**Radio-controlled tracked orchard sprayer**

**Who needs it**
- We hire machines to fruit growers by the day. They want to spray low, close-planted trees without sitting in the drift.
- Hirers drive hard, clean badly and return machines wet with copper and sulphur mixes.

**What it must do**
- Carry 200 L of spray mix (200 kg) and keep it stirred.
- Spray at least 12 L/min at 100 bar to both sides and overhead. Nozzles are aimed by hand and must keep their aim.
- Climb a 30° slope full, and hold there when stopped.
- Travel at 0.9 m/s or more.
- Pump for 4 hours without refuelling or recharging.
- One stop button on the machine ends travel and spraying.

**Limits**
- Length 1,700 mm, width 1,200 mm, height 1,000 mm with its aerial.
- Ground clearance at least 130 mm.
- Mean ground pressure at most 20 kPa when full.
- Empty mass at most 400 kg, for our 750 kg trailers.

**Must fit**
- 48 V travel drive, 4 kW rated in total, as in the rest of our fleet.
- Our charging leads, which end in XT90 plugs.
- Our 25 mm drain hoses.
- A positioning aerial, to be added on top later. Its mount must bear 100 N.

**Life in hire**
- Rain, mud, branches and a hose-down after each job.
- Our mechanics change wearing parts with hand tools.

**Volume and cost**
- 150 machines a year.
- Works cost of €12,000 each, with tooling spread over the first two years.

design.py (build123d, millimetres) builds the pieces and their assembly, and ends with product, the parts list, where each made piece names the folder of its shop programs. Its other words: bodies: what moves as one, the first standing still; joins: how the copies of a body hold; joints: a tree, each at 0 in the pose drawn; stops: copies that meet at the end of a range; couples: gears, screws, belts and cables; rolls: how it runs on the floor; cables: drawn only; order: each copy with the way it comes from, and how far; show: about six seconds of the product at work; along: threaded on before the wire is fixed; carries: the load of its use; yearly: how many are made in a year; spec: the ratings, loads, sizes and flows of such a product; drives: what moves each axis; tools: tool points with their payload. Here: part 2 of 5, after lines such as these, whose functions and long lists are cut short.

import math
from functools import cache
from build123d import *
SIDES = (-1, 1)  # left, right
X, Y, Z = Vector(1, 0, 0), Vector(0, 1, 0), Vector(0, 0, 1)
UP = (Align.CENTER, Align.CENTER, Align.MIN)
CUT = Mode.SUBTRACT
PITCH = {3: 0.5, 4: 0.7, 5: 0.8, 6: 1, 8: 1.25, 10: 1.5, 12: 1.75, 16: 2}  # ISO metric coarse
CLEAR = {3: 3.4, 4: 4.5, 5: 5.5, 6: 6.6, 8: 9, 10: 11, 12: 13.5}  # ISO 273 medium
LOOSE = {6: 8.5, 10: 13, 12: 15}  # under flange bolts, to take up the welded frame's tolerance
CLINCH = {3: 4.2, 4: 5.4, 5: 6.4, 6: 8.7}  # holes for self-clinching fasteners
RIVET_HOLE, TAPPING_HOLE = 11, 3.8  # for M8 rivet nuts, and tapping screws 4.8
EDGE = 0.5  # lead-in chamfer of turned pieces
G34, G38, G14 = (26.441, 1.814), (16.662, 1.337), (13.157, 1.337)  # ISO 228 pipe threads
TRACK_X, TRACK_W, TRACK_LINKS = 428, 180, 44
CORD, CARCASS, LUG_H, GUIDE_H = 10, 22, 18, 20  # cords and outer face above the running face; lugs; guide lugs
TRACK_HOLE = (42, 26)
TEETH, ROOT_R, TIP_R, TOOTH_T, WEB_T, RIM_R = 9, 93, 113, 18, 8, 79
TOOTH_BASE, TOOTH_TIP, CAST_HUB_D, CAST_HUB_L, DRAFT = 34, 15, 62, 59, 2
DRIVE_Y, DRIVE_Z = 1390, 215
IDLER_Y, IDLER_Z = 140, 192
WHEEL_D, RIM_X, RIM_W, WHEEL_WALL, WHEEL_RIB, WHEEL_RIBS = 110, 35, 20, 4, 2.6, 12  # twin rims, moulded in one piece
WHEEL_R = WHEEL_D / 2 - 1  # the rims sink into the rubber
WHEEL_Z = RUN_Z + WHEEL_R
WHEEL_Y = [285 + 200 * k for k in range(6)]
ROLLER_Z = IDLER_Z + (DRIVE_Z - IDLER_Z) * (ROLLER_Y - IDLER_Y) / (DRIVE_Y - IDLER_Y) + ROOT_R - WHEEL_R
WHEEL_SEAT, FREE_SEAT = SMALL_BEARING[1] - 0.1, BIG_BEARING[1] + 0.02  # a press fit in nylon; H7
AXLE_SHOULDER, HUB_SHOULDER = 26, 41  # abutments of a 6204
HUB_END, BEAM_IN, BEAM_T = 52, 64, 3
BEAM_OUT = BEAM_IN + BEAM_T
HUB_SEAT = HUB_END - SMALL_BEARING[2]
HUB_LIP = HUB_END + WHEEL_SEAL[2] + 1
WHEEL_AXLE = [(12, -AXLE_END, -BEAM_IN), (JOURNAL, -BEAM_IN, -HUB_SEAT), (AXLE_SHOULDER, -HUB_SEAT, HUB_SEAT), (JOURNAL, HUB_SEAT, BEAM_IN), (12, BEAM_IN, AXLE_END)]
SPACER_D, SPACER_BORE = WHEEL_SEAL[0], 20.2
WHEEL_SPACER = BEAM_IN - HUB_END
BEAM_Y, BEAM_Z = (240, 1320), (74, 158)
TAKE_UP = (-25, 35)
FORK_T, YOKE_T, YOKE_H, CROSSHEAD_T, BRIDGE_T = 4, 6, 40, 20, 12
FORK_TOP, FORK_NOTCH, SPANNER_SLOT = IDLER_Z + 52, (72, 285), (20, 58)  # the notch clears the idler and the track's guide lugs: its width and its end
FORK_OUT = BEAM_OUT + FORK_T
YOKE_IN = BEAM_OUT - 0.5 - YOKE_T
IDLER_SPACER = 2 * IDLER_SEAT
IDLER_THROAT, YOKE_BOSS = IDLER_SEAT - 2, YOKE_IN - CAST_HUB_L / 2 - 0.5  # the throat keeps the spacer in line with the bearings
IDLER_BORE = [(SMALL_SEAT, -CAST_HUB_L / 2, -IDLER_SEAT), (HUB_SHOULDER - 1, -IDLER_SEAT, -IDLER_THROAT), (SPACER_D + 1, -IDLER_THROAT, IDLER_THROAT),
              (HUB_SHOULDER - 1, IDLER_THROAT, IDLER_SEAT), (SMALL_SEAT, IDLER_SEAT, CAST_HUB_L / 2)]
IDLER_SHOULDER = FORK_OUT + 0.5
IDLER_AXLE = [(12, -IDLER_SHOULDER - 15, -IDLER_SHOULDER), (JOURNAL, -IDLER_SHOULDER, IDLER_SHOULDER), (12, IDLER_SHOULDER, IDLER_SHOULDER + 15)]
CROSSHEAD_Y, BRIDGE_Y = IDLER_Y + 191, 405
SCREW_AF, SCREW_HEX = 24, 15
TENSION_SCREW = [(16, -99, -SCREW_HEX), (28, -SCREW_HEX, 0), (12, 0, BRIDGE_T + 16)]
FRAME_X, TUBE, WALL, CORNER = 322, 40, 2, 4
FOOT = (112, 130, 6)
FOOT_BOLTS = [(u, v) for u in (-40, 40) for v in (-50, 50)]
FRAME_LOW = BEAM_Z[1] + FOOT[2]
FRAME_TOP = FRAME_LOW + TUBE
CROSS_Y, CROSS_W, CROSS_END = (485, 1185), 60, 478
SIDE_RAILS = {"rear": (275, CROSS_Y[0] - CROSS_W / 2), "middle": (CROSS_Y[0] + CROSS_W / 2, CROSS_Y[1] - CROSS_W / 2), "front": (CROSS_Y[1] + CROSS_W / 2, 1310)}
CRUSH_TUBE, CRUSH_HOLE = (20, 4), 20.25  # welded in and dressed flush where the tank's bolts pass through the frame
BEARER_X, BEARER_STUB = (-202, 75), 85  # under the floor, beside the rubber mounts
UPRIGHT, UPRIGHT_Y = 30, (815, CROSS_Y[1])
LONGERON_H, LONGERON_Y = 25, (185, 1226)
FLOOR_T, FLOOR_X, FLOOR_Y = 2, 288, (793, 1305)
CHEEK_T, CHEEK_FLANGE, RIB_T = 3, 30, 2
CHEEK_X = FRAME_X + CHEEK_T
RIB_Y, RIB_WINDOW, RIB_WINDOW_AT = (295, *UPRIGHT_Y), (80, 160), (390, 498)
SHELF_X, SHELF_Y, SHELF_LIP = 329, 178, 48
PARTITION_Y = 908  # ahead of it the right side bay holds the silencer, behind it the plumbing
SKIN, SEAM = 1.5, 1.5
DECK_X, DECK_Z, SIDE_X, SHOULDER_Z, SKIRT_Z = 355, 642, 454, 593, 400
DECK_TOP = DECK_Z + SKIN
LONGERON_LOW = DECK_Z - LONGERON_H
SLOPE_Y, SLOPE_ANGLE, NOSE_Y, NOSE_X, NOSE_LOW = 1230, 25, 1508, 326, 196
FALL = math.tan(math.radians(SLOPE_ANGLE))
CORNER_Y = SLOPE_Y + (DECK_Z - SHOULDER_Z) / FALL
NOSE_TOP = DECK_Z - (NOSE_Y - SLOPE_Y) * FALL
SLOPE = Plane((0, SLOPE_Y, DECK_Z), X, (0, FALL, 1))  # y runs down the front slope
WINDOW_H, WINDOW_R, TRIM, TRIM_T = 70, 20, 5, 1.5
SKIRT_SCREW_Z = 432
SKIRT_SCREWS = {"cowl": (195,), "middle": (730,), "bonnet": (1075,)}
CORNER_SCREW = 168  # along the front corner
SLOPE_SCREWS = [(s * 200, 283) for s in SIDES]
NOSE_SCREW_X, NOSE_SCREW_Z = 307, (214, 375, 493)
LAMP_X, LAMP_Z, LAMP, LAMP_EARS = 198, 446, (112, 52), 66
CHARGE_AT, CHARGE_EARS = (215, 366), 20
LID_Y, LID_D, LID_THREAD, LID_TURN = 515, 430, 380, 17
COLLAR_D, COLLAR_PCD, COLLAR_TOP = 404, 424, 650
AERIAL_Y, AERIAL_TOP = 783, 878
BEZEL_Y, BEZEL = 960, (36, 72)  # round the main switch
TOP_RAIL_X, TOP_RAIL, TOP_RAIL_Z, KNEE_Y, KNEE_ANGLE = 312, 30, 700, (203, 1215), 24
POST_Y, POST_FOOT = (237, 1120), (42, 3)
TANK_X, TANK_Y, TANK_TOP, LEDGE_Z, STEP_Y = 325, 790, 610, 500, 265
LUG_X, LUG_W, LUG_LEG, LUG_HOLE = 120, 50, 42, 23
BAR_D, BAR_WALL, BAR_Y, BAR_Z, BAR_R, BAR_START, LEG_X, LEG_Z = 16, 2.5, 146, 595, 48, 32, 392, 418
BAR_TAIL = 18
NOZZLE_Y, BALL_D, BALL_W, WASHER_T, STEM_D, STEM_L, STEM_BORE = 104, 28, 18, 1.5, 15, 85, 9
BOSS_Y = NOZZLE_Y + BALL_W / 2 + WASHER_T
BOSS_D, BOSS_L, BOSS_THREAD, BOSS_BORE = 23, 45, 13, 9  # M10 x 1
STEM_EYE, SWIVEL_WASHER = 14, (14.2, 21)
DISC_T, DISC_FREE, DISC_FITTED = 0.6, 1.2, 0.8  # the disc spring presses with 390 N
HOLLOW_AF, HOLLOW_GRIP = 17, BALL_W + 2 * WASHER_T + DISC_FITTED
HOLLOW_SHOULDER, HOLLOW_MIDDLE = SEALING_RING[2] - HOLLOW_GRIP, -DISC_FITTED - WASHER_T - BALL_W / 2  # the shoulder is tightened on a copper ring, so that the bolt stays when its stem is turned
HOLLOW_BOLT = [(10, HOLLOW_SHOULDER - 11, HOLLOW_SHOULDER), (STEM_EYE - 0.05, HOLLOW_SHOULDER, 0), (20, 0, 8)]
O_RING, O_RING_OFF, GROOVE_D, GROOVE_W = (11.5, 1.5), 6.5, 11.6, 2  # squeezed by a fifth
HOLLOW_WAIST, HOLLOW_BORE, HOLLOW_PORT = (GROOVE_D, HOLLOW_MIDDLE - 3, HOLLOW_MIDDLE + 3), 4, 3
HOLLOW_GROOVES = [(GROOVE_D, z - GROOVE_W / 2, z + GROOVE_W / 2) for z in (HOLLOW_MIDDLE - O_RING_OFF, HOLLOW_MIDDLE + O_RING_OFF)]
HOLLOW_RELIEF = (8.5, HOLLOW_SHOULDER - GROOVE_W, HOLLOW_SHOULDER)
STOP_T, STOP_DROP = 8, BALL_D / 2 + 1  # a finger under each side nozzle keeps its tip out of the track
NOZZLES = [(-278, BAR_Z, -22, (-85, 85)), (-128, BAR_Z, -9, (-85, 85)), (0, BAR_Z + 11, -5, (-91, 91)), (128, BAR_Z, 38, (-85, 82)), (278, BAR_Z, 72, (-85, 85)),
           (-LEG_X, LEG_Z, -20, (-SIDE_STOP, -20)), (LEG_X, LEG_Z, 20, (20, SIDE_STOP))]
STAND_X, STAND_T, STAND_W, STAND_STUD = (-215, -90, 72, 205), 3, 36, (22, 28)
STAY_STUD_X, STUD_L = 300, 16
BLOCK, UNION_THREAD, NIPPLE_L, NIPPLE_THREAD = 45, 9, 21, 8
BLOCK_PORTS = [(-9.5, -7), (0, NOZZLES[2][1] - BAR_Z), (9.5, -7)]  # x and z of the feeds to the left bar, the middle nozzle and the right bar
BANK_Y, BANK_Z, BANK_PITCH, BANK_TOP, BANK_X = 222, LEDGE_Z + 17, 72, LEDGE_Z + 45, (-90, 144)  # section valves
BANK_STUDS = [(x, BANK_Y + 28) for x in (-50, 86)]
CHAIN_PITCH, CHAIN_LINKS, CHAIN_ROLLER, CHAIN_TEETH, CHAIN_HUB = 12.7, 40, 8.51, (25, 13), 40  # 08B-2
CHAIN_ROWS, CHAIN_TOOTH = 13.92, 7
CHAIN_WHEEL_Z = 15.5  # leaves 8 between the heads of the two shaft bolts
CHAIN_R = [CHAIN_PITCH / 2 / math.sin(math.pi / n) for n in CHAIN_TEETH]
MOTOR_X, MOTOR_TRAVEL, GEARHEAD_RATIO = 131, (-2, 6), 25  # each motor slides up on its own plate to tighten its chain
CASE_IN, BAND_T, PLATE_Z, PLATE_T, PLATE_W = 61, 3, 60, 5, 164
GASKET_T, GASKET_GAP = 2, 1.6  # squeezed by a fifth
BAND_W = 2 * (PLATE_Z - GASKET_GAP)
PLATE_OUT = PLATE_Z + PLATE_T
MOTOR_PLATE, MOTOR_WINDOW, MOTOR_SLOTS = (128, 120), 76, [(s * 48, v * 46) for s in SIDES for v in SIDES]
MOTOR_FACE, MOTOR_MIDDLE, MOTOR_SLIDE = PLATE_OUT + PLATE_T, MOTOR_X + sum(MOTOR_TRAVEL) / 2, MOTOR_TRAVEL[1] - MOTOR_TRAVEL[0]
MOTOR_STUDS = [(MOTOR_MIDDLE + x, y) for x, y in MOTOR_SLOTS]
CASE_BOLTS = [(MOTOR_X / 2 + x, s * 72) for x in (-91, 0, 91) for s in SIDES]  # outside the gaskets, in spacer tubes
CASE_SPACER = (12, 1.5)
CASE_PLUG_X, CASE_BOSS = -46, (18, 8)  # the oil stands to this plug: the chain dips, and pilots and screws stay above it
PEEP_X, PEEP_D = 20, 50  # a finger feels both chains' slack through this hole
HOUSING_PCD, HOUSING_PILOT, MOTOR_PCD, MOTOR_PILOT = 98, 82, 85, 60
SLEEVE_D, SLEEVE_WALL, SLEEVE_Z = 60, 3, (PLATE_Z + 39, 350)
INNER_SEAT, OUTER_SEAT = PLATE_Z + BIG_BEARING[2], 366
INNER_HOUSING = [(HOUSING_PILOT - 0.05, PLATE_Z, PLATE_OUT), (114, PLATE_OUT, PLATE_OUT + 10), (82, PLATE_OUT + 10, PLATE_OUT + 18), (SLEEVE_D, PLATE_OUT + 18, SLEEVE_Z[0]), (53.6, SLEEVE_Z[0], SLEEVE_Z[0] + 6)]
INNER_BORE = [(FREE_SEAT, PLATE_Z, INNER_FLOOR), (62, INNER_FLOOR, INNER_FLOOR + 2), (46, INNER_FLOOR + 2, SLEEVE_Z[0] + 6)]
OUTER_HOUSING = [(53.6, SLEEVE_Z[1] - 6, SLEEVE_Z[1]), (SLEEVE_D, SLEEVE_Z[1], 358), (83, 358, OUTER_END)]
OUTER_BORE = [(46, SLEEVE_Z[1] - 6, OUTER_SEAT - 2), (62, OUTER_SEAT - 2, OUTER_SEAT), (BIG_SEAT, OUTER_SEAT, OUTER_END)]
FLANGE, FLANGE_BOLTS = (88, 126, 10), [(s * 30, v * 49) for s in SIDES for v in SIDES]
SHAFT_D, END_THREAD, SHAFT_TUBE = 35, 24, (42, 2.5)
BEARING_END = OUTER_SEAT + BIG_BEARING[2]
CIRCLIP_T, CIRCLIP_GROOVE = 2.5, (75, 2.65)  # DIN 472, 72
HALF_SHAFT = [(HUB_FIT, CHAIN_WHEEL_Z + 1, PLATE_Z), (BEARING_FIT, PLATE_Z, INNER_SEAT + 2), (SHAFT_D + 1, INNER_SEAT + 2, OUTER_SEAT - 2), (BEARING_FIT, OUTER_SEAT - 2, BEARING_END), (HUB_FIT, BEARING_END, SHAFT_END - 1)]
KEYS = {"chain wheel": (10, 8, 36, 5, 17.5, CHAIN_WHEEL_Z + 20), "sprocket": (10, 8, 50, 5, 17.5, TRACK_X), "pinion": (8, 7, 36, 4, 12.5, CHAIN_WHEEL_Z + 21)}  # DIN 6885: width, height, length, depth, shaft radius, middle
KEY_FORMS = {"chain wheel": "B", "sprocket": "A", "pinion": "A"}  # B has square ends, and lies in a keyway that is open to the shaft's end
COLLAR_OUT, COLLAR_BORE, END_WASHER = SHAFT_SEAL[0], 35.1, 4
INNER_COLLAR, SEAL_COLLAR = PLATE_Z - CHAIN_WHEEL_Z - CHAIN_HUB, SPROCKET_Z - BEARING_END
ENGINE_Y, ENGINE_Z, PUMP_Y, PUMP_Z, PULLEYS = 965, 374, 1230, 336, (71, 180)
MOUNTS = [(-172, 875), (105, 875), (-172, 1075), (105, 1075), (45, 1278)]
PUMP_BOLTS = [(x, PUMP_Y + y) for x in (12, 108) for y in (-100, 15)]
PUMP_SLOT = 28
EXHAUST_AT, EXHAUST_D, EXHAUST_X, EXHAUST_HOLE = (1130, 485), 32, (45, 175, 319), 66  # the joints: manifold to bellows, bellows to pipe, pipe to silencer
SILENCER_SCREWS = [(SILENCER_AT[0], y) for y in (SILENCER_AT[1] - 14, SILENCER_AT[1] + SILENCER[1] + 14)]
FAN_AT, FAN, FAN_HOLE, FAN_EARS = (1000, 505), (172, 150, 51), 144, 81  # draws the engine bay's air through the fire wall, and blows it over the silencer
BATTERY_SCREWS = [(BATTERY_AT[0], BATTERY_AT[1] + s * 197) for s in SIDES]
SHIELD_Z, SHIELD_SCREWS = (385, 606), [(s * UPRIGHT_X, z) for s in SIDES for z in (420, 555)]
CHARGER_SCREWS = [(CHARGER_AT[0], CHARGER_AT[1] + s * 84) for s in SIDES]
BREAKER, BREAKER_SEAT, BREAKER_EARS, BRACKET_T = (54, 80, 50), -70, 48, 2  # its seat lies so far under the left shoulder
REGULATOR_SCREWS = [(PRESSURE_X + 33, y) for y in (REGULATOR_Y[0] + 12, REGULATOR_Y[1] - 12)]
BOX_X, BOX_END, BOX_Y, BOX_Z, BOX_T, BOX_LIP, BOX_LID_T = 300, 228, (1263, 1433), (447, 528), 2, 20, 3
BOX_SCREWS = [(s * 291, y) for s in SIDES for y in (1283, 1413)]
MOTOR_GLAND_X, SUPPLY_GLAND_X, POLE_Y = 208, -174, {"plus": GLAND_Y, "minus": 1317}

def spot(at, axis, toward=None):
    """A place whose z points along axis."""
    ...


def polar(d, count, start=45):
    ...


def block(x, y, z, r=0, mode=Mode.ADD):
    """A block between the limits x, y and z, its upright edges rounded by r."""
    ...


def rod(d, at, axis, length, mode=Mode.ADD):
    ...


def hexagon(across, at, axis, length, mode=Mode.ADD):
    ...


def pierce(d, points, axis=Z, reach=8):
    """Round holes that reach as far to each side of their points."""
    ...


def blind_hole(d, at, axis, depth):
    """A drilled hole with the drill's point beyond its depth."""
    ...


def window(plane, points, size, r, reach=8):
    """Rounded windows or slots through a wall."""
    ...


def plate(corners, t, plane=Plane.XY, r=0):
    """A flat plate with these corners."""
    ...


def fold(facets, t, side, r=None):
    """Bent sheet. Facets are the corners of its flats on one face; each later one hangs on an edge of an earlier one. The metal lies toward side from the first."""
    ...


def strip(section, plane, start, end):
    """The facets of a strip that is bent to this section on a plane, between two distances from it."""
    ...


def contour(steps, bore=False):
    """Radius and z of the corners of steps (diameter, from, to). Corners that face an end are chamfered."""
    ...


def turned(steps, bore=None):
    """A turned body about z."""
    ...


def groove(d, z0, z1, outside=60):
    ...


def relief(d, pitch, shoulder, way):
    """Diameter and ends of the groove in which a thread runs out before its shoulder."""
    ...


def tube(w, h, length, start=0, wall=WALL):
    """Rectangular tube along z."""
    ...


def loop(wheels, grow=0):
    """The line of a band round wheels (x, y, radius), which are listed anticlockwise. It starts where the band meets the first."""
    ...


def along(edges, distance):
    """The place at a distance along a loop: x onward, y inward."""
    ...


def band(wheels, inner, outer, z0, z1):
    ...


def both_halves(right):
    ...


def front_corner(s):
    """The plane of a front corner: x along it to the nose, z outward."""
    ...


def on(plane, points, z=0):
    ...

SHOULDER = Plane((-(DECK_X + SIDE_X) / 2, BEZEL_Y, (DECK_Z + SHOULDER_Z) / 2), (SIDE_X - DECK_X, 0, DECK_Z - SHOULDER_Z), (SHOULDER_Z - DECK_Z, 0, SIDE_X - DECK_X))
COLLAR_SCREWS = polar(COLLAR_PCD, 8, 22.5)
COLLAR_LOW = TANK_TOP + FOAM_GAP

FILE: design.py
def make_filler_collar():
    high = COLLAR_TOP - COLLAR_LOW
    with BuildPart() as collar:
        turned([(COLLAR_PCD + 18, 0, 4), (COLLAR_D, 4, high)], [(340, 0, 6), (LID_THREAD, 6, high)])
        pierce(CLEAR[6], COLLAR_SCREWS)
    return collar.part


def make_filler_basket():
    with BuildPart() as basket:
        with BuildSketch(Plane.XZ):
            Polygon((0, -170), (150, -170), (167, 0), (184, 0), (184, 3), (165, 3), (148, -168), (0, -168), align=None)
        revolve(axis=Axis.Z)
        pierce(14, polar(220, 12) + polar(120, 6), reach=200)
    return basket.part


def make_filler_lid():
    rim, rise, r = 10, 16, LID_D / 2
    with BuildPart() as lid:
        with BuildSketch(Plane.XZ):
            with BuildLine():
                Polyline((0, rim + rise), (0, rim + rise - 4), (LID_THREAD / 2 - 28, 9), (LID_THREAD / 2 - 24, -24), (LID_THREAD / 2, -24), (LID_THREAD / 2, 0), (r, 0), (r, rim - 4))
                RadiusArc((r, rim - 4), (r - 4, rim), -4)
                Line((r - 4, rim), (r - 14, rim))
                TangentArc((0, rim + rise), (r - 14, rim), tangent=(1, 0))
            make_face()
        revolve(axis=Axis.Z)
        for turn in range(0, 360, 90):  # grip ribs
            with BuildSketch(Plane.XZ.rotated((0, 0, turn))) as rib:
                Polygon((55, 21), (170, 11), (166, 32), (58, 40), align=None)
                fillet(rib.vertices().sort_by(Axis.Y)[-2:], 4)
            extrude(amount=6, both=True)
    return lid.part


# Spray bars and nozzles

def make_left_bar():
    with BuildPart() as bar:
        with BuildLine(Plane.XZ) as path:
            FilletPolyline((-BAR_START, 0), (-LEG_X, 0), (-LEG_X, LEG_Z - BAR_TAIL - BAR_Z), radius=BAR_R)
        with BuildSketch(Plane.YZ.offset(-BAR_START)):
            Circle(BAR_D / 2)
            Circle(BAR_D / 2 - BAR_WALL, mode=CUT)
        sweep(path=path.line)
        pierce(HOLLOW_BORE, [(x, -BAR_D / 2, z - BAR_Z) for x, z, *_ in NOZZLES if x < 0], Y, BAR_D / 2)
    return bar.part


def make_right_bar():
    with BuildPart() as bar:
        add(mirror(make_left_bar(), Plane.YZ, mode=Mode.PRIVATE))
    return bar.part


BAR_PLUG = [(BAR_D - 2 * BAR_WALL - 0.15, -7, 0), (BAR_D, 0, 3)]


def make_bar_plug():
    with BuildPart() as plug:
        turned(BAR_PLUG)
    return plug.part


BOSS_CROSS, BOSS_HOLE = BAR_Y - BOSS_Y, BAR_D + 0.25


def make_nozzle_boss():
    with BuildPart() as boss:
        turned([(BOSS_D, 0, BOSS_L)])
        rod(10, (0, 0, 0), Z, BOSS_THREAD, CUT)  # M10 x 1
        rod(BOSS_BORE, (0, 0, 0), Z, BOSS_CROSS, CUT)
        pierce(BOSS_HOLE, [(0, 0, BOSS_CROSS)], X, BOSS_D)
    return boss.part


def make_nozzle_stop():  # x forward and y up from the swivel
    root, under = BOSS_Y - NOZZLE_Y + 1, -BOSS_D / 2
    with BuildPart() as stop:
        plate([(-8, -STOP_DROP), (-8, -STOP_DROP - 10), (root + 20, -STOP_DROP - 10), (root + 20, under), (root, under), (root, -STOP_DROP)], STOP_T, r=1)
    return stop.part


def make_bar_stand():
    high, half = BAR_Z - LEDGE_Z, STAND_W / 2
    with BuildPart() as stand:
        foot = [(x, y, 0) for x, y in ((0, -half), (36, -half), (36, 42), (0, 42))]
        leg = [(0, y, z) for y, z in ((-half, 0), (42, 0), (42, 25), (half - 2, high + 3), (6, high + 15), (-6, high + 15), (2 - half, high + 3), (-half, 25))]
        fold([foot, leg], STAND_T, Z, 4)
        pierce(BAR_D + 0.3, [(0, 0, high)], X)
        pierce(CLEAR[6], [STAND_STUD])
    return stand.part


def make_leg_stay():  # from the tank's ledge out to a leg of the spray bar
    stud = (STAY_STUD_X - LEG_X, STAND_STUD[1])
    with BuildPart() as stay:
        plate([(15, -15), (15, 15), (TANK_X - LEG_X, stud[1] + 14), (stud[0] - 14, stud[1] + 14), (stud[0] - 14, -15)], STAND_T, r=6)
        pierce(BAR_D + 0.3, [(0, 0)])
        pierce(CLEAR[6], [stud])
    return stay.part


def make_hollow_bolt():
    tip = HOLLOW_BOLT[0][1]
    with BuildPart() as bolt:
        turned(HOLLOW_BOLT)
        hexagon(HOLLOW_AF, (0, 0, -40), Z, 60, Mode.INTERSECT)
        for cut in (HOLLOW_RELIEF, HOLLOW_WAIST, *HOLLOW_GROOVES):
            groove(*cut)
        rod(HOLLOW_BORE, (0, 0, tip), Z, HOLLOW_WAIST[2] - tip, CUT)
        pierce(HOLLOW_PORT, [(0, 0, HOLLOW_MIDDLE)], X)
    return bolt.part


def make_o_ring():
    with BuildPart() as seal:
        Torus(sum(O_RING) / 2, O_RING[1] / 2)
    return seal.part


def make_disc_spring():  # drawn at its free height
    inner, outer = (d / 2 for d in SWIVEL_WASHER)
    with BuildPart() as spring:
        with BuildSketch(Plane.XZ):
            Polygon((inner, 0), (inner, -DISC_T), (outer, -DISC_FREE), (outer, DISC_T - DISC_FREE), align=None)
        revolve(axis=Axis.Z)
    return spring.part


TIP_THREAD = 9


def make_nozzle_stem():
    with BuildPart() as stem:
        Sphere(BALL_D / 2)
        turned([(STEM_D, 0, STEM_L)])
        for s in SIDES:
            block((-BALL_D, BALL_D), (s * BALL_W / 2, s * BALL_D), (-BALL_D, BALL_D), mode=CUT)
        rod(STEM_BORE, (0, 0, 0), Z, STEM_L, CUT)
        rod(10, (0, 0, STEM_L), -Z, TIP_THREAD, CUT)  # M10 x 1
        pierce(STEM_EYE, [(0, 0, 0)], Y, BALL_D)
        with Locations(spot((0, -BALL_W / 2, 0), Y)):  # lead-in for the O-rings
            Cone(STEM_EYE / 2 + EDGE, STEM_EYE / 2, EDGE, align=UP, mode=CUT)
    return stem.part


def make_spray_tip():
    with BuildPart() as tip:
        turned([(10, -7, 0), (13, 0, 18)], [(6, -7, 12), (0.7, 12, 18)])
        hexagon(14, (0, 0, 0), Z, 10)
        rod(6, (0, 0, 0), Z, 12, CUT)
        block((-10, 10), (-0.8, 0.8), (16.5, 19), mode=CUT)  # the slit that spreads the fan
    return tip.part


BLOCK_Y, UNION_TAP, NIPPLE_TAP = (BOSS_Y - BAR_Y, BLOCK / 2), UNION_THREAD + 2, NIPPLE_THREAD + 1
# diameter, mouth, way and depth; the three feeds have separate passages to the two unions and the middle nozzle
UNION_HOLES = [(15.25, X * s * BLOCK / 2, -X * s, UNION_TAP + 4) for s in SIDES]
NIPPLE_HOLES = [(BOSS_BORE, (x, BLOCK_Y[1], z), -Y, NIPPLE_TAP + 4) for x, z in BLOCK_PORTS]
SWIVEL_HOLE = (BOSS_BORE, (0, BLOCK_Y[0], BLOCK_PORTS[1][1]), Y, BOSS_THREAD + 4)
PASSAGES = [(HOLLOW_BORE, (x, BLOCK_Y[1], z), -Y, BLOCK_Y[1] + (2 if x else 16)) for x, z in BLOCK_PORTS]


def make_centre_block():
    with BuildPart() as centre:
        block((-BLOCK / 2, BLOCK / 2), BLOCK_Y, (-BLOCK / 2, BLOCK / 2))
        for hole in (*UNION_HOLES, *NIPPLE_HOLES, SWIVEL_HOLE, *PASSAGES):
            blind_hole(*hole)
        for holes, d, deep in ((UNION_HOLES, G38[0], UNION_TAP), (NIPPLE_HOLES, 10, NIPPLE_TAP), ([SWIVEL_HOLE], 10, BOSS_THREAD)):  # G3/8 and M10 x 1
            for _, mouth, way, _ in holes:
                rod(d, mouth, way, deep, CUT)
    return centre.part


def make_bar_union():  # cutting ring and nut for 16 tube
    with BuildPart() as union:
        turned([(G38[0], -UNION_THREAD, 0), (20, 0, 28)])
        hexagon(24, (0, 0, 6), Z, 24)
        pierce(9, [(0, 0)], reach=20)
        rod(BAR_D, (0, 0, BAR_START - BLOCK / 2), Z, 30, CUT)
    return union.part


def make_hose_nipple():
    with BuildPart() as nipple:
        turned([(10, -NIPPLE_THREAD, 0), (12, 0, NIPPLE_L)])
        hexagon(14, (0, 0, 0), Z, 7)
        pierce(4.5, [(0, 0)], reach=NIPPLE_L)
    return nipple.part


def make_valve_bank():  # one solenoid valve for each section
    left, right = BANK_X
    with BuildPart() as bank:
        block((left, right - 18), (BANK_Y - 14, BANK_Y + 14), (LEDGE_Z, BANK_Z + 14), 2)
        rod(16, (right, BANK_Y, BANK_Z), -X, 20)  # inlet, G3/8
        for x, y in BANK_STUDS:
            block((x - 10, x + 10), (BANK_Y, y + 10), (LEDGE_Z, LEDGE_Z + STAND_T), 4)
        for k in (-1, 0, 1):
            rod(12, (k * BANK_PITCH, BANK_Y, BANK_TOP), -Z, 20)
            rod(4.5, (k * BANK_PITCH, BANK_Y, BANK_TOP), -Z, 20, CUT)
            rod(30, ((k + 0.5) * BANK_PITCH, BANK_Y, BANK_Z + 14), Z, 40)  # coil
        rod(9, (right, BANK_Y, BANK_Z), -X, 30, CUT)
        pierce(CLEAR[6], [(x, y, LEDGE_Z) for x, y in BANK_STUDS])
    return bank.part


# Bought fittings of the skin

def make_lamp():
    w, h = LAMP
    with BuildPart() as lamp:
        block((-w / 2, w / 2), (-h / 2, h / 2), (0, 6), 5)
        block((-LAMP_EARS - 6, LAMP_EARS + 6), (-7, 7), (0, 2.5), 6)
        block((5 - w / 2, w / 2 - 5), (5 - h / 2, h / 2 - 5), (-28, 0), 4)
        block((4 - w / 2, w / 2 - 4), (4 - h / 2, h / 2 - 4), (3, 6), 3, CUT)
        pierce(CLEAR[4], [(s * LAMP_EARS, 0) for s in SIDES])
    return lamp.part


def make_lamp_lens():
    w, h = LAMP
    with BuildPart() as lens:
        block((4 - w / 2, w / 2 - 4), (4 - h / 2, h / 2 - 4), (3, 8), 3)
        fillet(lens.edges().group_by(Axis.Z)[-1], 1.5)
        block((-1, 1), (-h, h), (7, 8), mode=CUT)
        pierce(6, [(0, 0, 8)], reach=2)
    return lens.part


def make_charge_socket():
    with BuildPart() as socket:
        plate([(-30, 0), (-12, -17), (12, -17), (30, 0), (12, 17), (-12, 17)], 3, r=7)
        block((-12.5, 12.5), (-8.5, 8.5), (-22, 6), 3)
        block((-10.5, 10.5), (-6, 6), (3, 6), 2, CUT)
        pierce(4.5, [(s * 5.5, 0, 5) for s in SIDES], reach=10)
        pierce(CLEAR[4], [(s * CHARGE_EARS, 0) for s in SIDES])
    return socket.part


def make_aerial():
    with BuildPart() as aerial:
        turned([(10, -12, 0), (18, 0, 8), (11, 8, 70), (8, 70, AERIAL_TOP - DECK_TOP)])
    return aerial.part


def make_switch_bezel():
    w, h = BEZEL
    with BuildPart() as bezel:
        block((-w / 2 - 3, w / 2 + 3), (-h / 2 - 3, h / 2 + 3), (0, 3), 3)
        block((-w / 2 + 0.1, w / 2 - 0.1), (-h / 2 + 0.1, h / 2 - 0.1), (-SKIN - 4, 0), 2)
        for s in SIDES:  # catches
            block((s * (w / 2 - 1), s * (w / 2 + 0.5)), (-8, 8), (-SKIN - 4, -SKIN))
        window(Plane.XY, [(0, 0)], (w - 4, h - 8), 2)
    return bezel.part


def make_breaker():  # the main switch; it stands on the frame, and its toggle in the bezel
    w, length, h = BREAKER
    face = -BREAKER_SEAT - 6
    with BuildPart() as breaker:
        block((-w / 2, w / 2), (-length / 2, length / 2), (0, h), 3)
        block((-w / 2 + 4, w / 2 - 4), (-length / 2 + 3, length / 2 - 3), (h, face), 3)
        block((-6, 6), (2, 18), (face, face + 16), 2)
        block((-9, 9), (-BREAKER_EARS - 6, BREAKER_EARS + 6), (0, 3), 4)
        pierce(CLEAR[4], [(0, s * BREAKER_EARS) for s in SIDES])
    return breaker.part


def make_stop_body():  # 22 mm emergency stop
    with BuildPart() as body:
        turned([(21, -48, -14), (22, -14, 0), (29.5, 0, 11)])
    return body.part


def make_key_switch():  # 22 mm, with its key drawn out
    with BuildPart() as body:
        turned([(21, -45, -16), (22, -16, 0), (30, 0, 9)])
        block((-1, 1), (-5, 5), (5, 9), mode=CUT)
    return body.part


def make_stop_head():
    with BuildPart() as head:
        turned([(22, 11, 21)])
        rod(40, (0, 0, 21), Z, 15)
        fillet(head.edges().group_by(Axis.Z)[-1], 9)
    return head.part


def tube_plug(w, h):
    with BuildPart() as plug:
        block((-w / 2, w / 2), (-h / 2, h / 2), (0, 4), CORNER)
        fillet(plug.edges().group_by(Axis.Z)[-1], 2)
        block((WALL - w / 2, w / 2 - WALL), (WALL - h / 2, h / 2 - WALL), (-12, 0), CORNER - WALL)
        block((4 - w / 2, w / 2 - 4), (4 - h / 2, h / 2 - 4), (-12, 0), 1, CUT)
    return plug.part


# Undercarriage. Track and wheels lie in xy (x forward, y up) and turn about z.

TRACK_WHEELS = [(DRIVE_Y, DRIVE_Z, ROOT_R), (IDLER_Y, IDLER_Z, ROOT_R), (WHEEL_Y[0], WHEEL_Z, WHEEL_R), (WHEEL_Y[-1], WHEEL_Z, WHEEL_R)]
CORDS = loop(TRACK_WHEELS, CORD)
TRACK_PITCH = sum(e.length for e in CORDS) / TRACK_LINKS
FIRST_HOLE = CORDS[0].length - (ROOT_R + CORD) * math.atan2(DRIVE_Z - IDLER_Z, DRIVE_Y - IDLER_Y)  # over the sprocket's top tooth


def link(k):
    return along(CORDS, FIRST_HOLE + k * TRACK_PITCH)


def make_track():
    root, edge = CARCASS - CORD - 4, TRACK_W / 2
    with BuildPart() as lug:  # a bent bar, wide at the middle of the track
        with BuildSketch(Plane.XZ.offset(root)):
            Polygon((-22, 15), (24, 15), (27, 46), (10, edge), (-22, edge), (-12, 50), align=None)
        extrude(amount=LUG_H + 4, taper=14)
    with BuildPart() as guide:
        with BuildSketch(Plane.XZ.offset(3 - CORD)):
            with Locations((0, -23), (0, 23)):
                Rectangle(30, 18)
        extrude(amount=-GUIDE_H - 3, taper=10)
    other = lug.part.mirror(Plane.XY)
    with BuildPart() as track:
        band(TRACK_WHEELS, 0, CARCASS, -edge, edge)
        add([link(k + shift) * shape for k in range(TRACK_LINKS) for shift, shape in ((0.25, lug.part), (0.75, other), (0.5, guide.part))])
        with Locations(*[link(k) for k in range(TRACK_LINKS)]):
            Box(TRACK_HOLE[0], 2 * CARCASS + 10, TRACK_HOLE[1], mode=CUT)
        split(bisect_by=Plane.ZX)  # the lugs flatten on the floor
    return track.part


def toothed_casting(stock=0):
    """Sprocket and idler have one shape, parted in the middle; a tooth points along x. stock: machining allowance on the hub."""
    lean, hub, half = math.tan(math.radians(DRAFT)), CAST_HUB_D / 2, TOOTH_T / 2
    with BuildPart() as wheel:
        with BuildSketch(Plane.XZ) as section:
            end = CAST_HUB_L / 2 + stock
            Polygon((0, 0), (ROOT_R, 0), (ROOT_R - half * lean, half), (RIM_R, half), (RIM_R - 8, WEB_T / 2), (hub + 1.2, WEB_T / 2), (hub, end), (0, end), align=None)
            fillet(section.vertices().filter_by_position(Axis.Y, WEB_T / 2 - 0.1, WEB_T / 2 + 0.1), 5)
        revolve(axis=Axis.Z)
        with BuildSketch(mode=Mode.PRIVATE) as tooth:
            Polygon((RIM_R + 4, -TOOTH_BASE / 2 - 3), (TIP_R, -TOOTH_TIP / 2), (TIP_R, TOOTH_TIP / 2), (RIM_R + 4, TOOTH_BASE / 2 + 3), align=None)
            fillet(tooth.vertices().group_by(Axis.X)[-1], 4)
        with BuildSketch():
            with PolarLocations(0, TEETH):
                add(tooth.sketch)
        extrude(amount=half, taper=DRAFT)
        with Locations(*polar(2 * 55, 6, 0)):
            Cone(12, 12 + half * lean, half, align=UP, mode=CUT)
        mirror(about=Plane.XY)
    return wheel.part


def bored(steps):
    with BuildSketch(Plane.XZ) as section:
        Polygon((0, steps[0][1]), *contour(steps, True), (0, steps[-1][2]), align=None)
    revolve(section.sketch, Axis.Z, mode=CUT)


def keyway(name):
    """The slot in a hub, toward x."""
    w, h, _, deep, r, _ = KEYS[name]
    block((0, r - deep + h + 0.3), (-w / 2, w / 2), (-60, 60), mode=CUT)


SPROCKET_BORE = [(SHAFT_D, -CAST_HUB_L / 2, CAST_HUB_L / 2)]


def make_sprocket():
    with BuildPart() as sprocket:
        add(toothed_casting())
        bored(SPROCKET_BORE)
        keyway("sprocket")
    return sprocket.part


def make_idler():
    with BuildPart() as idler:
        add(toothed_casting())
        bored(IDLER_BORE)
    return idler.part


WHEEL_LEAN = math.tan(math.radians(1))
WHEEL_OUTSIDE = [(HUB_SHOULDER / 2 + WHEEL_WALL - 0.5, 0), (HUB_SHOULDER / 2 + WHEEL_WALL - 0.5, RIM_X - 1), (WHEEL_D / 2, RIM_X), (WHEEL_D / 2, RIM_X + RIM_W - 1), (WHEEL_D / 2 - 1, RIM_X + RIM_W)]  # radius and z of barrel, web and tread


def wheel_moulding(stock):  # the mould parts along the axis, and two slides form the ribbed ends and the bore, with so much stock in the seats
    end, web, rim, hub, seat = RIM_X + RIM_W, RIM_X + WHEEL_WALL, WHEEL_D / 2 - WHEEL_WALL, WHEEL_SEAT / 2 + WHEEL_WALL, WHEEL_SEAT / 2 - stock
    with BuildPart() as wheel:
        with BuildSketch(Plane.XZ) as section:
            Polygon(*WHEEL_OUTSIDE, (rim + (end - web) * WHEEL_LEAN, end), (rim, web), (hub, web - 1), (hub - (HUB_LIP - web) * WHEEL_LEAN, HUB_LIP), (seat + EDGE, HUB_LIP), (seat, HUB_LIP - EDGE),
                    (seat, HUB_SEAT), (HUB_SHOULDER / 2, HUB_SEAT), (HUB_SHOULDER / 2 - HUB_SEAT * WHEEL_LEAN, 0), align=None)
            fillet(section.vertices().filter_by(lambda v: RIM_X - 2 < v.Y < web + 1 and v.X > seat + 0.2), 1.5)
        revolve(axis=Axis.Z)
        with BuildSketch(*[Plane.YZ.rotated((0, 0, (k + 0.5) * 360 / WHEEL_RIBS)).offset(hub - 2) for k in range(WHEEL_RIBS)]):
            Polygon(*both_halves([(WHEEL_RIB / 2, web - 2), (WHEEL_RIB / 2 - (end - web) * WHEEL_LEAN, end - 2)]), align=None)
        extrude(amount=rim - hub + 4)
        mirror(about=Plane.XY)
    return wheel.part


def make_road_wheel():  # the bearings' seats are bored after moulding
    return wheel_moulding(0)


def make_wheel_axle():  # the threads M12 run out within the beam's walls
    with BuildPart() as axle:
        turned(WHEEL_AXLE)
    return axle.part


def make_idler_axle():
    with BuildPart() as axle:
        turned(IDLER_AXLE)
        for s in SIDES:
            groove(*relief(12, PITCH[12], s * IDLER_SHOULDER, s))
    return axle.part


def ring(d, bore, length):
    with BuildPart() as piece:
        turned([(d, 0, length)], [(bore, 0, length)])
    return piece.part

def make_wheel_spacer():
    return ring(SPACER_D, SPACER_BORE, WHEEL_SPACER)


def make_idler_spacer():
    return ring(SPACER_D, SPACER_BORE, IDLER_SPACER)


def make_yoke_boss():
    return ring(SPACER_D, SPACER_BORE, YOKE_BOSS)


# Track beam and tensioner: x across from the middle of the track

AXLE_SLOT = (12.4, 52.4)
AXLE_SLOT_OFF = AXLE_SLOT[1] / 2 - WHEEL_AXLE[0][0] / 2


def make_track_beam():
    (rear, front), (low, top) = BEAM_Y, BEAM_Z
    with BuildPart() as beam:
        web = [(s * BEAM_OUT, y, top) for s, y in ((-1, rear), (1, rear), (1, front), (-1, front))]
        legs = [[(s * BEAM_OUT, y, z) for y, z in ((rear, top), (front, top), (front, low + 22), (front - 16, low), (rear + 24, low), (rear, low + 22))] for s in SIDES]
        fold([web, *legs], BEAM_T, -Z)
        window(Plane.YZ, [(y, WHEEL_Z - AXLE_SLOT_OFF) for y in WHEEL_Y], AXLE_SLOT, 6.2, 80)  # the axles bear on the ends of these
        window(Plane.XY.offset(top), [(0, rear), (0, front + 20)], (34, 130), 17)  # room for the teeth
        pierce(CLEAR[12], [(u, y + v, top) for y in CROSS_Y for u, v in FOOT_BOLTS])
    return beam.part


def make_roller_bracket():
    high = ROLLER_Z - BEAM_Z[1]
    with BuildPart() as bracket:
        web = [(s * BEAM_OUT, v * 35, 0) for s, v in ((-1, -1), (1, -1), (1, 1), (-1, 1))]
        legs = [[(s * BEAM_OUT, y, z) for y, z in ((-35, 0), (35, 0), (35, 25), (22, high + 16), (-22, high + 16), (-35, 25))] for s in SIDES]
        fold([web, *legs], BEAM_T, Z)
        window(Plane.YZ, [(0, high + AXLE_SLOT_OFF)], AXLE_SLOT, 6.2, 80)
    return bracket.part


BRIDGE_TOP = FORK_TOP - FORK_T


def make_idler_fork():  # a channel over the beam: its web ties both cheeks, and runs on beside the idler as two flanges
    rear, front, low = IDLER_Y + TAKE_UP[0] - 26, BRIDGE_Y + BRIDGE_T + 2, BEAM_Z[1] - 32
    start, under = IDLER_Y + TAKE_UP[0] - 5, IDLER_Z - 38
    with BuildPart() as fork:
        web = [(s * FORK_OUT, y, FORK_TOP) for s, y in ((-1, start), (1, start), (1, front), (-1, front))]
        cheek = [(start, FORK_TOP), (front, FORK_TOP), (front, low), (BEAM_Y[0], low), (BEAM_Y[0] - 40, under), (start, under), (rear, IDLER_Z - 18), (rear, IDLER_Z + 18), (start, FORK_TOP - 20)]
        fold([web, *[[(s * FORK_OUT, y, z) for y, z in cheek] for s in SIDES]], FORK_T, -Z)
        window(Plane.XY.offset(FORK_TOP), [(0, start)], (FORK_NOTCH[0], 2 * (FORK_NOTCH[1] - start)), 20)
        window(Plane.YZ, [(IDLER_Y + sum(TAKE_UP) / 2, IDLER_Z)], (TAKE_UP[1] - TAKE_UP[0] + 20.3, 20.3), 10.15, 80)
        window(Plane.YZ, [(CROSSHEAD_Y, IDLER_Z)], (70, 40), 15, 80)  # lets the mud out
        window(Plane.YZ, [(BRIDGE_Y - SCREW_HEX + 1, IDLER_Z)], SPANNER_SLOT, 4, 80)  # a spanner swings 30 degrees in this
    return fork.part


def make_screw_bridge():
    with BuildPart() as bridge:
        plate(both_halves([(BEAM_OUT - 7, BEAM_Z[1] - IDLER_Z), (BEAM_OUT, BEAM_Z[1] - IDLER_Z + 7), (BEAM_OUT, BRIDGE_TOP - IDLER_Z - 5), (BEAM_OUT - 5, BRIDGE_TOP - IDLER_Z)]), BRIDGE_T)
        pierce(12.5, [(0, 0)], reach=2 * BRIDGE_T)
    return bridge.part


def make_yoke_arm():
    with BuildPart() as arm:
        with BuildSketch():
            Circle(YOKE_H / 2)
            Rectangle(CROSSHEAD_Y + CROSSHEAD_T - IDLER_Y, YOKE_H, align=(Align.MIN, Align.CENTER))
            Circle(20.3 / 2, mode=CUT)
        extrude(amount=YOKE_T)
    return arm.part


def make_crosshead():
    with BuildPart() as head:
        Box(2 * YOKE_IN, YOKE_H, CROSSHEAD_T, align=UP)
        pierce(16, [(0, 0)], reach=2 * CROSSHEAD_T)  # M16
    return head.part


def make_tension_screw():
    with BuildPart() as screw:
        turned(TENSION_SCREW)
        hexagon(SCREW_AF, (0, 0, -120), Z, 200, Mode.INTERSECT)
        groove(*relief(16, PITCH[16], -SCREW_HEX, -1))
        groove(*relief(12, PITCH[12], 0, 1))
    return screw.part


# Frame: one weldment. Tubes lie along z.

def make_foot():
    with BuildPart() as foot:
        block((-FOOT[0] / 2, FOOT[0] / 2), (-FOOT[1] / 2, FOOT[1] / 2), (0, FOOT[2]), 10)
        pierce(LOOSE[12], FOOT_BOLTS)
    return foot.part


def make_cross_tube():
    with BuildPart() as cross:
        tube(CROSS_W, TUBE, 2 * CROSS_END, -CROSS_END)
        pierce(CRUSH_HOLE, [(0, 0, s * LUG_X) for s in SIDES], X, CROSS_W)
    return cross.part


def plain_tube(size, length):
    with BuildPart() as piece:
        tube(size, size, length)
    return piece.part


def make_rear_rail():
    return plain_tube(TUBE, SIDE_RAILS["rear"][1] - SIDE_RAILS["rear"][0])


def make_middle_rail():
    return plain_tube(TUBE, SIDE_RAILS["middle"][1] - SIDE_RAILS["middle"][0])


def make_front_rail():
    return plain_tube(TUBE, SIDE_RAILS["front"][1] - SIDE_RAILS["front"][0])


TIE_END, TIE_Y = FRAME_X - TUBE, TANK_Y + LUG_HOLE


def make_tie_tube():
    with BuildPart() as tie:
        tube(TUBE, TUBE, 2 * TIE_END, -TIE_END)
        pierce(CRUSH_HOLE, [(0, 0, s * LUG_X) for s in SIDES], Y, TUBE)
    return tie.part


def make_long_crush_tube():
    return pipe(*CRUSH_TUBE, CROSS_W)


def make_short_crush_tube():
    return pipe(*CRUSH_TUBE, TUBE)


def make_upright():
    with BuildPart() as upright:
        tube(UPRIGHT, UPRIGHT, LONGERON_LOW - FRAME_TOP)
        pierce(TAPPING_HOLE, [(0, UPRIGHT / 2, z - FRAME_TOP) for x, z in SHIELD_SCREWS if x > 0], Y)
    return upright.part


def make_bow():
    return plain_tube(UPRIGHT, 2 * (FRAME_X - UPRIGHT))


BEARER_Y = TIE_Y + TUBE / 2


def make_bearer():
    return plain_tube(UPRIGHT, SIDE_RAILS["middle"][1] - BEARER_Y)


def make_bearer_stub():
    return plain_tube(UPRIGHT, BEARER_STUB)


def make_longeron():
    with BuildPart() as longeron:
        tube(LONGERON_H, TUBE, LONGERON_Y[1] - LONGERON_Y[0])
        pierce(RIVET_HOLE, [(LONGERON_H / 2, 0, y - LONGERON_Y[0]) for y in POST_Y], X)
    return longeron.part


def make_floor_plate():
    with BuildPart() as floor:
        block((-FLOOR_X, FLOOR_X), FLOOR_Y, (0, FLOOR_T), 5)
        window(Plane.XY, [(-55, 990)], (200, 250), 30)  # cooling air, and the oil drain
        window(Plane.XY, [(210, 990)], (110, 260), 30)  # cooling air
        pierce(CLEAR[8], MOUNTS)
        pierce(CLEAR[10], [(s * LUG_X, TIE_Y) for s in SIDES])
        window(Plane.XY, PUMP_BOLTS, (26, PUMP_SLOT + 18), 13)  # a socket reaches the pump's bolts through these
    return floor.part


def make_left_cheek():
    rear, step, x = UPRIGHT_Y[1] - UPRIGHT / 2, SIDE_RAILS["front"][0], -CHEEK_X
    top = NOSE_TOP - 4
    with BuildPart() as cheek:
        wall = [(rear, FRAME_TOP + 1), (step + 1, FRAME_TOP + 1), (step + 1, FRAME_LOW), (NOSE_Y - 44, FRAME_LOW), (NOSE_Y - 12, NOSE_LOW), (NOSE_Y, NOSE_LOW), (NOSE_Y, top), (NOSE_Y - 30, top), (NOSE_Y - 80, BOX_Z[0] + 6), (rear, BOX_Z[0] + 6)]
        fold([[(x, y, z) for y, z in wall], [(u, NOSE_Y, z) for u, z in ((x, NOSE_LOW), (x, top), (x + CHEEK_FLANGE, top), (x + CHEEK_FLANGE, NOSE_LOW))]], CHEEK_T, X)
        window(Plane.YZ.offset(x), [(DRIVE_Y, DRIVE_Z - 40)], (SLEEVE_D + 1, SLEEVE_D + 81), SLEEVE_D / 2 + 0.5)  # the axle rises into this
        pierce(LOOSE[10], [(x, DRIVE_Y + v, DRIVE_Z + u) for u, v in FLANGE_BOLTS], X)
        pierce(CLINCH[6], [(-NOSE_SCREW_X, NOSE_Y, z) for z in NOSE_SCREW_Z], Y, 4)
    return cheek.part


def make_right_cheek():
    with BuildPart() as cheek:
        add(mirror(make_left_cheek(), Plane.YZ, mode=Mode.PRIVATE))
    return cheek.part


BAY_Y = (UPRIGHT_Y[0] - UPRIGHT / 2, UPRIGHT_Y[1] - UPRIGHT / 2)
ALL_SKIRT_SCREWS = [y for ys in SKIRT_SCREWS.values() for y in ys]


def left_mudguard():
    """The shelf over the track, and the seat of the side panels."""
    corner, top = front_corner(-1), SKIRT_Z + SHELF_LIP
    on_corner = lambda u, z: (*tuple(corner.from_local_coords((u, 0)))[:2], z)
    tip = on_corner(CORNER_SCREW + 30, SKIRT_Z)
    with BuildPart() as shelf:
        inner = [(CHEEK_X, tip[1]), (CHEEK_X, BAY_Y[1] - 1), (FRAME_X + SKIN, BAY_Y[1] - 1), (FRAME_X + SKIN, BAY_Y[0]), (SHELF_X, BAY_Y[0]), (SHELF_X, SHELF_Y), (SIDE_X, SHELF_Y), (SIDE_X, CORNER_Y)]
        side = [(-SIDE_X, y, z) for y, z in ((SHELF_Y, SKIRT_Z), (CORNER_Y - 10, SKIRT_Z), (CORNER_Y - 10, top), (SHELF_Y, top))]
        front = [on_corner(u, z) for u, z in ((10, SKIRT_Z), (CORNER_SCREW + 20, SKIRT_Z), (CORNER_SCREW + 20, top), (10, top))]
        fold([[(-x, y, SKIRT_Z) for x, y in inner] + [tip], side, front], SKIN, Z)
        pierce(CLINCH[6], [(-SIDE_X, y, SKIRT_SCREW_Z) for y in ALL_SKIRT_SCREWS], X)
        pierce(CLINCH[6], on(corner, [(CORNER_SCREW, 0)]), corner.z_dir)
    return shelf.part


def make_left_shelf():
    with BuildPart() as shelf:
        add(left_mudguard())
        pierce(CLINCH[6], [(x, y, SKIRT_Z) for x, y in BATTERY_SCREWS + CHARGER_SCREWS])
    return shelf.part


def make_right_shelf():
    with BuildPart() as shelf:
        add(mirror(left_mudguard(), Plane.YZ, mode=Mode.PRIVATE))
        pierce(CLINCH[6], [(x, y, SKIRT_Z) for x, y in REGULATOR_SCREWS + SILENCER_SCREWS])
    return shelf.part


WALL_Y, WALL_Z = (BAY_Y[0], BAY_Y[1] - 18), (FRAME_TOP - 16, SKIRT_Z + 8)
FAN_SCREWS = [(FAN_AT[0] + s * FAN_EARS, FAN_AT[1]) for s in SIDES]


def make_bay_wall():  # the left one; x forward, y up
    with BuildPart() as wall:
        block(WALL_Y, WALL_Z, (0, SKIN), 3)
        window(Plane.XY, [(ENGINE_Y + 16 * k, SKIRT_Z - 58) for k in range(-7, 10)], (10, 100), 5)  # fresh air, in front of the engine's fan
    return wall.part


def make_fire_wall():  # the right one: it rises to the deck between the engine bay and the silencer
    cheek, front, roof = BOX_Z[0] + 6, NOSE_Y - 80, lambda y: DECK_Z - 4 - (y - SLOPE_Y) * FALL
    with BuildPart() as wall:
        plate([(WALL_Y[0], WALL_Z[0]), (WALL_Y[1], WALL_Z[0]), (WALL_Y[1], FRAME_TOP + 4), (BAY_Y[1], FRAME_TOP + 4), (BAY_Y[1], cheek), (front, cheek), (front, roof(front)), (SLOPE_Y + 4, roof(SLOPE_Y + 4)),
               (LONGERON_Y[1] + 1, roof(SLOPE_Y + 4)), (LONGERON_Y[1] + 1, LONGERON_LOW), (PARTITION_Y - RIB_T, LONGERON_LOW), (PARTITION_Y - RIB_T, WALL_Z[1]), (WALL_Y[0], WALL_Z[1])], SKIN)
        pierce(FAN_HOLE, [FAN_AT])
        pierce(CLINCH[4], FAN_SCREWS)
        pierce(EXHAUST_HOLE, [EXHAUST_AT])
    return wall.part


def rib_plate(inner):
    low, out, beside = SKIRT_Z + SKIN, SIDE_X - 4, TOP_RAIL_X + TUBE / 2
    plate([(inner, low), (out, low), (out, SHOULDER_Z - 2), (DECK_X - 2, DECK_Z - 3), (beside, DECK_Z - 3), (beside, LONGERON_LOW), (inner, LONGERON_LOW)], RIB_T)


def make_rib():
    with BuildPart() as rib:
        rib_plate(SHELF_X)
        window(Plane.XY, [RIB_WINDOW_AT], RIB_WINDOW, WINDOW_R)  # hose and harness pass here
    return rib.part


def make_partition():
    with BuildPart() as partition:
        rib_plate(FRAME_X + SKIN)
    return partition.part


BREAKER_AT = SHOULDER.offset(BREAKER_SEAT)
BREAKER_SCREWS = [(0, s * BREAKER_EARS) for s in SIDES]


def make_breaker_bracket():  # hangs on the left longeron
    x, tip = -TOP_RAIL_X - TUBE / 2 - BRACKET_T, BREAKER_AT.from_local_coords((-BREAKER[0] / 2 - 2, 0))
    knee = tip + BREAKER_AT.x_dir * ((x - tip.X) / BREAKER_AT.x_dir.X)
    with BuildPart() as bracket:
        fold(strip([(x, DECK_Z - 5), (x, knee.Z), (tip.X, tip.Z)], Plane.XZ.offset(-BEZEL_Y), -BREAKER_EARS - 12, BREAKER_EARS + 12), BRACKET_T, X)
        pierce(CLINCH[4], on(BREAKER_AT, BREAKER_SCREWS), BREAKER_AT.z_dir)
    return bracket.part


NOSE_BAR_X = CHEEK_X - CHEEK_FLANGE


def make_brow_bar():
    reach = 38
    with BuildPart() as bar:
        fold(strip([(NOSE_Y, NOSE_TOP - 34), (NOSE_Y, NOSE_TOP), (NOSE_Y - reach, NOSE_TOP + reach * FALL)], Plane.YZ, -NOSE_BAR_X, NOSE_BAR_X), CHEEK_T, -Y)
        pierce(CLINCH[6], [(0, NOSE_Y, NOSE_SCREW_Z[2])], Y, 4)
        pierce(CLINCH[6], on(SLOPE, SLOPE_SCREWS), SLOPE.z_dir, 4)
    return bar.part


def make_chin_bar():
    with BuildPart() as bar:
        fold(strip([(NOSE_Y, NOSE_LOW + 33), (NOSE_Y, NOSE_LOW), (NOSE_Y - 24, NOSE_LOW)], Plane.YZ, -NOSE_BAR_X, NOSE_BAR_X), CHEEK_T, -Y)
        pierce(CLINCH[6], [(0, NOSE_Y, NOSE_SCREW_Z[0])], Y, 4)
    return bar.part


BOX_MID = sum(BOX_Y) / 2


def make_box_ledge():
    with BuildPart() as ledge:
        fold(strip([(-50, 0), (0, 0), (0, -24)], Plane.XZ, -80, 80), CHEEK_T, -Z)
        pierce(CLINCH[6], [(x - FRAME_X, y - BOX_MID) for x, y in BOX_SCREWS if x > 0])
    return ledge.part


# Track drive

def case_outline(grow, z0, z1, mode=Mode.ADD):
    """The inside of the case's band, grown by so much."""
    half = CASE_IN + grow
    block((-half, MOTOR_X + half), (-half, half), (z0, z1), max(BAND_T + grow, 2), mode)


CASE_OUT = CASE_IN + BAND_T + 1


def make_case_plate():
    with BuildPart() as side:
        block((-CASE_OUT, MOTOR_X + CASE_OUT), (-PLATE_W / 2, PLATE_W / 2), (0, PLATE_T), 12)
        pierce(HOUSING_PILOT, [(0, 0)])
        window(Plane.XY, [(MOTOR_MIDDLE, 0)], (MOTOR_WINDOW + MOTOR_SLIDE, MOTOR_WINDOW), 8)
        pierce(CLEAR[8], polar(HOUSING_PCD, 4) + CASE_BOLTS)
        pierce(8.2, MOTOR_STUDS)
    return side.part


def make_motor_plate():  # bedded in sealant, above the oil
    with BuildPart() as seat:
        block(*[(-v / 2, v / 2) for v in MOTOR_PLATE], (0, PLATE_T), 10)
        pierce(MOTOR_PILOT, [(0, 0)])
        pierce(CLEAR[6], polar(MOTOR_PCD, 4))
        window(Plane.XY, MOTOR_SLOTS, (CLEAR[8] + MOTOR_SLIDE, CLEAR[8]), CLEAR[8] / 2)
    return seat.part


def make_case_band():
    out = CASE_IN + BAND_T
    with BuildPart() as half:
        fold(strip([(MOTOR_X / 2, -out), (-out, -out), (-out, out), (MOTOR_X / 2, out)], Plane.XY, -BAND_W / 2, BAND_W / 2), BAND_T, Y)
        pierce(CLEAR[10], [(CASE_PLUG_X, -out)], Y)
        pierce(PEEP_D, [(PEEP_X, -out)], Y)
        pierce(10, [(-out, 0)], X)  # M10 x 1: the drain in the lower half, the filler in the upper
    return half.part


def make_case_boss():
    return ring(CASE_BOSS[0], 10, CASE_BOSS[1])  # M10 x 1


def make_case_spacer():
    return pipe(*CASE_SPACER, 2 * PLATE_Z)


def make_case_gasket():
    with BuildPart() as gasket:
        case_outline(BAND_T + 1.5, 0, GASKET_T)
        case_outline(-4, 0, GASKET_T, CUT)
    return gasket.part


def make_inner_housing():
    with BuildPart() as housing:
        turned(INNER_HOUSING, INNER_BORE)
        pierce(8, [(x, y, PLATE_OUT) for x, y in polar(HOUSING_PCD, 4)], reach=12)  # M8
    return housing.part


def make_outer_housing():
    with BuildPart() as housing:
        turned(OUTER_HOUSING, OUTER_BORE)
        rod(CIRCLIP_GROOVE[0], (0, 0, BEARING_END), Z, CIRCLIP_GROOVE[1], CUT)
    return housing.part


def make_circlip():  # DIN 472, 72 x 2.5, sprung into its groove
    r = CIRCLIP_GROOVE[0] / 2
    with BuildPart() as clip:
        with BuildSketch():
            Circle(r)
            with Locations((0, -1.3)):
                Circle(r - 5.1, mode=CUT)
            with Locations((0, 4.6 - r)):
                Rectangle(21.6, 7.8)
            Circle(r, mode=Mode.INTERSECT)
            Rectangle(9.6, 2 * r, align=(Align.CENTER, Align.MAX), mode=CUT)
        extrude(amount=CIRCLIP_T)
        pierce(3, [(s * 7.8, 5.7 - r) for s in SIDES])
    return clip.part


def pipe(d, wall, length):
    with BuildPart() as piece:
        with BuildSketch():
            Circle(d / 2)
            Circle(d / 2 - wall, mode=CUT)
        extrude(amount=length)
    return piece.part


def make_sleeve():
    return pipe(SLEEVE_D, SLEEVE_WALL, SLEEVE_Z[1] - SLEEVE_Z[0])


def make_sleeve_flange():
    with BuildPart() as flange:
        block((-FLANGE[0] / 2, FLANGE[0] / 2), (-FLANGE[1] / 2, FLANGE[1] / 2), (0, FLANGE[2]), 12)
        pierce(SLEEVE_D + 0.4, [(0, 0)], reach=12)
        pierce(10, FLANGE_BOLTS, reach=12)  # M10
    return flange.part


def keyway_span(name):
    """Length and middle of a shaft's keyway."""
    w, _, length, _, _, middle = KEYS[name]
    return (length + 2 * w, middle - w / 2) if KEY_FORMS[name] == "B" else (length, middle)


def key_shape(name, mode=Mode.ADD):
    w, h, length, deep, r, middle = KEYS[name]
    if mode == CUT:
        length, middle = keyway_span(name)
    with BuildSketch(Plane.YZ.offset(r - deep)) as plan:
        with Locations((0, middle)):
            SlotOverall(length, w, rotation=90) if mode == CUT or KEY_FORMS[name] == "A" else Rectangle(w, length)
    extrude(plan.sketch, h, mode=mode)


def key(name):
    with BuildPart() as piece:
        key_shape(name)
    return piece.part


SHAFT_ENDS = [(HALF_SHAFT[0][1], Z), (HALF_SHAFT[-1][2], -Z)]


def make_half_shaft():
    with BuildPart() as shaft:
        turned(HALF_SHAFT)
        for z, inward in SHAFT_ENDS:
            rod(12, (0, 0, z), inward, END_THREAD, CUT)  # M12
            rod(10.2, (0, 0, z), inward, END_THREAD + 7, CUT)
        key_shape("chain wheel", CUT)
        key_shape("sprocket", CUT)
    return shaft.part


def make_distance_tube():
    return pipe(*SHAFT_TUBE, OUTER_SEAT - INNER_SEAT)


def make_inner_collar():
    return ring(COLLAR_OUT, COLLAR_BORE, INNER_COLLAR)


def make_seal_collar():
    return ring(COLLAR_OUT, COLLAR_BORE, SEAL_COLLAR)


def lip_seal(shaft, bore, w):  # its lip is drawn free
    r, lip = bore / 2, shaft / 2
    with BuildPart() as seal:
        with BuildSketch(Plane.XZ):
            Polygon((r, 0), (r, w), (lip + 1.5, w), (lip - 0.3, 4), (lip - 0.3, 2), (lip + 3.5, 2), (lip + 3.5, w - 2), (r - 2, w - 2), (r - 2, 0), align=None)
        revolve(axis=Axis.Z)
    return seal.part


def chain_wheel(k, hub, name, gap):
    """Two rows of teeth on a hub, for 08B-2 chain; a gap lies at that angle from the key."""
    r, teeth = CHAIN_R[k], CHAIN_TEETH[k]
    with BuildPart() as wheel:
        with BuildSketch(mode=Mode.PRIVATE) as seat:
            with Locations((r, 0)):
                Circle(0.52 * CHAIN_ROLLER)
            Polygon((r - 1.8, -4), (r + 5, -6.8), (r + 5, 6.8), (r - 1.8, 4), align=None)
        with BuildSketch(Plane.XY, Plane.XY.offset(CHAIN_ROWS)):
            Circle(r + 2.6)
            with PolarLocations(0, teeth, gap):
                add(seat.sketch, mode=CUT)
        extrude(amount=CHAIN_TOOTH)
        Cylinder(hub / 2, CHAIN_HUB, align=UP)
        bored([(2 * KEYS[name][4], 0, CHAIN_HUB)])
        keyway(name)
    return wheel.part


def make_chain_wheel():
    return chain_wheel(0, 58, "chain wheel", 180)


def make_pinion():
    return chain_wheel(1, 38, "pinion", 0)


def make_chain():
    path = loop([(0, 0, CHAIN_R[0]), (MOTOR_X, 0, CHAIN_R[1])])
    counts = [path[0].length / CHAIN_R[0] * CHAIN_TEETH[0] / math.tau, 0, path[2].length / CHAIN_R[1] * CHAIN_TEETH[1] / math.tau, 0]  # pitches on each arc and run
    counts[1] = counts[3] = (CHAIN_LINKS - sum(counts)) / 2
    pins = []
    for k in range(CHAIN_LINKS):
        k, part = (k + counts[0] / 2) % CHAIN_LINKS, 0
        while k > counts[part]:
            k, part = k - counts[part], part + 1
        pins.append(path[part] @ (k / counts[part]))
    with BuildPart() as chain:
        between, beyond = CHAIN_ROWS / 2 - 3.9, CHAIN_ROWS / 2 + 3.9
        for start, thick in ((-beyond, -3.4), (-between, 2 * between), (beyond, 3.4)):  # the link plates
            with BuildSketch(Plane.XY.offset(start)):
                with Locations(*pins):
                    Circle(5.9)
                with Locations(*[spot((p + q) / 2, Z, q - p) for p, q in zip(pins, pins[1:] + pins[:1])]):
                    Rectangle(CHAIN_PITCH, 9.4)
            extrude(amount=thick)
        with Locations(*pins):
            Cylinder(CHAIN_ROLLER / 2, 2 * beyond + 1)
    return chain.part


MOTOR_PLUG = (0, 66, MOTOR_GLAND_X)


def make_gear_motor():
    steps = [(MOTOR_PILOT - 0.04, -4, 0), (104, 0, 12), (90, 12, 78), (112, 78, 88), (104, 88, 190), (112, 190, 198), (96, 198, 246)]  # gearhead, motor, brake
    with BuildPart() as motor:
        turned([(d, MOTOR_FACE + z0, MOTOR_FACE + z1) for d, z0, z1 in steps])
        with Locations((0, 0, MOTOR_FACE + 88)):
            with PolarLocations(53, 18):  # cooling ribs
                Box(6, 3, 102, align=UP)
        rod(22, MOTOR_PLUG, -Y, 20)  # keyed socket for phases, Hall sensors and brake
        rod(30.1, (0, 0, MOTOR_FACE - 10), Z, 60, CUT)
        pierce(6, [(x, y, MOTOR_FACE) for x, y in polar(MOTOR_PCD, 4)], reach=11)
    return motor.part


def make_gear_motor_shaft():
    with BuildPart() as shaft:
        turned([(24.98, CHAIN_WHEEL_Z + 1, CHAIN_WHEEL_Z + CHAIN_HUB), (30, CHAIN_WHEEL_Z + CHAIN_HUB, MOTOR_FACE + 50)])
        key_shape("pinion", CUT)
        rod(8, (0, 0, CHAIN_WHEEL_Z), Z, 20, CUT)
    return shaft.part


def make_case_plug():  # DIN 910, M10 x 1
    with BuildPart() as plug:
        turned([(10, -8, 0), (14, 0, 3)])
        hexagon(10, (0, 0, 3), Z, 6)
    return plug.part


def make_oil_plug():  # DIN 906, M10 x 1, flush
    with BuildPart() as plug:
        turned([(10, -8, 0)])
        hexagon(5, (0, 0, 0), -Z, 4, CUT)
    return plug.part


def make_inspection_plug():
    with BuildPart() as plug:
        turned([(PEEP_D + 3, -BAND_T - 1.5, -BAND_T), (PEEP_D, -BAND_T, 0), (PEEP_D + 8, 0, 2)])
        rod(PEEP_D - 6, (0, 0, 0), -Z, 5, CUT)
    return plug.part
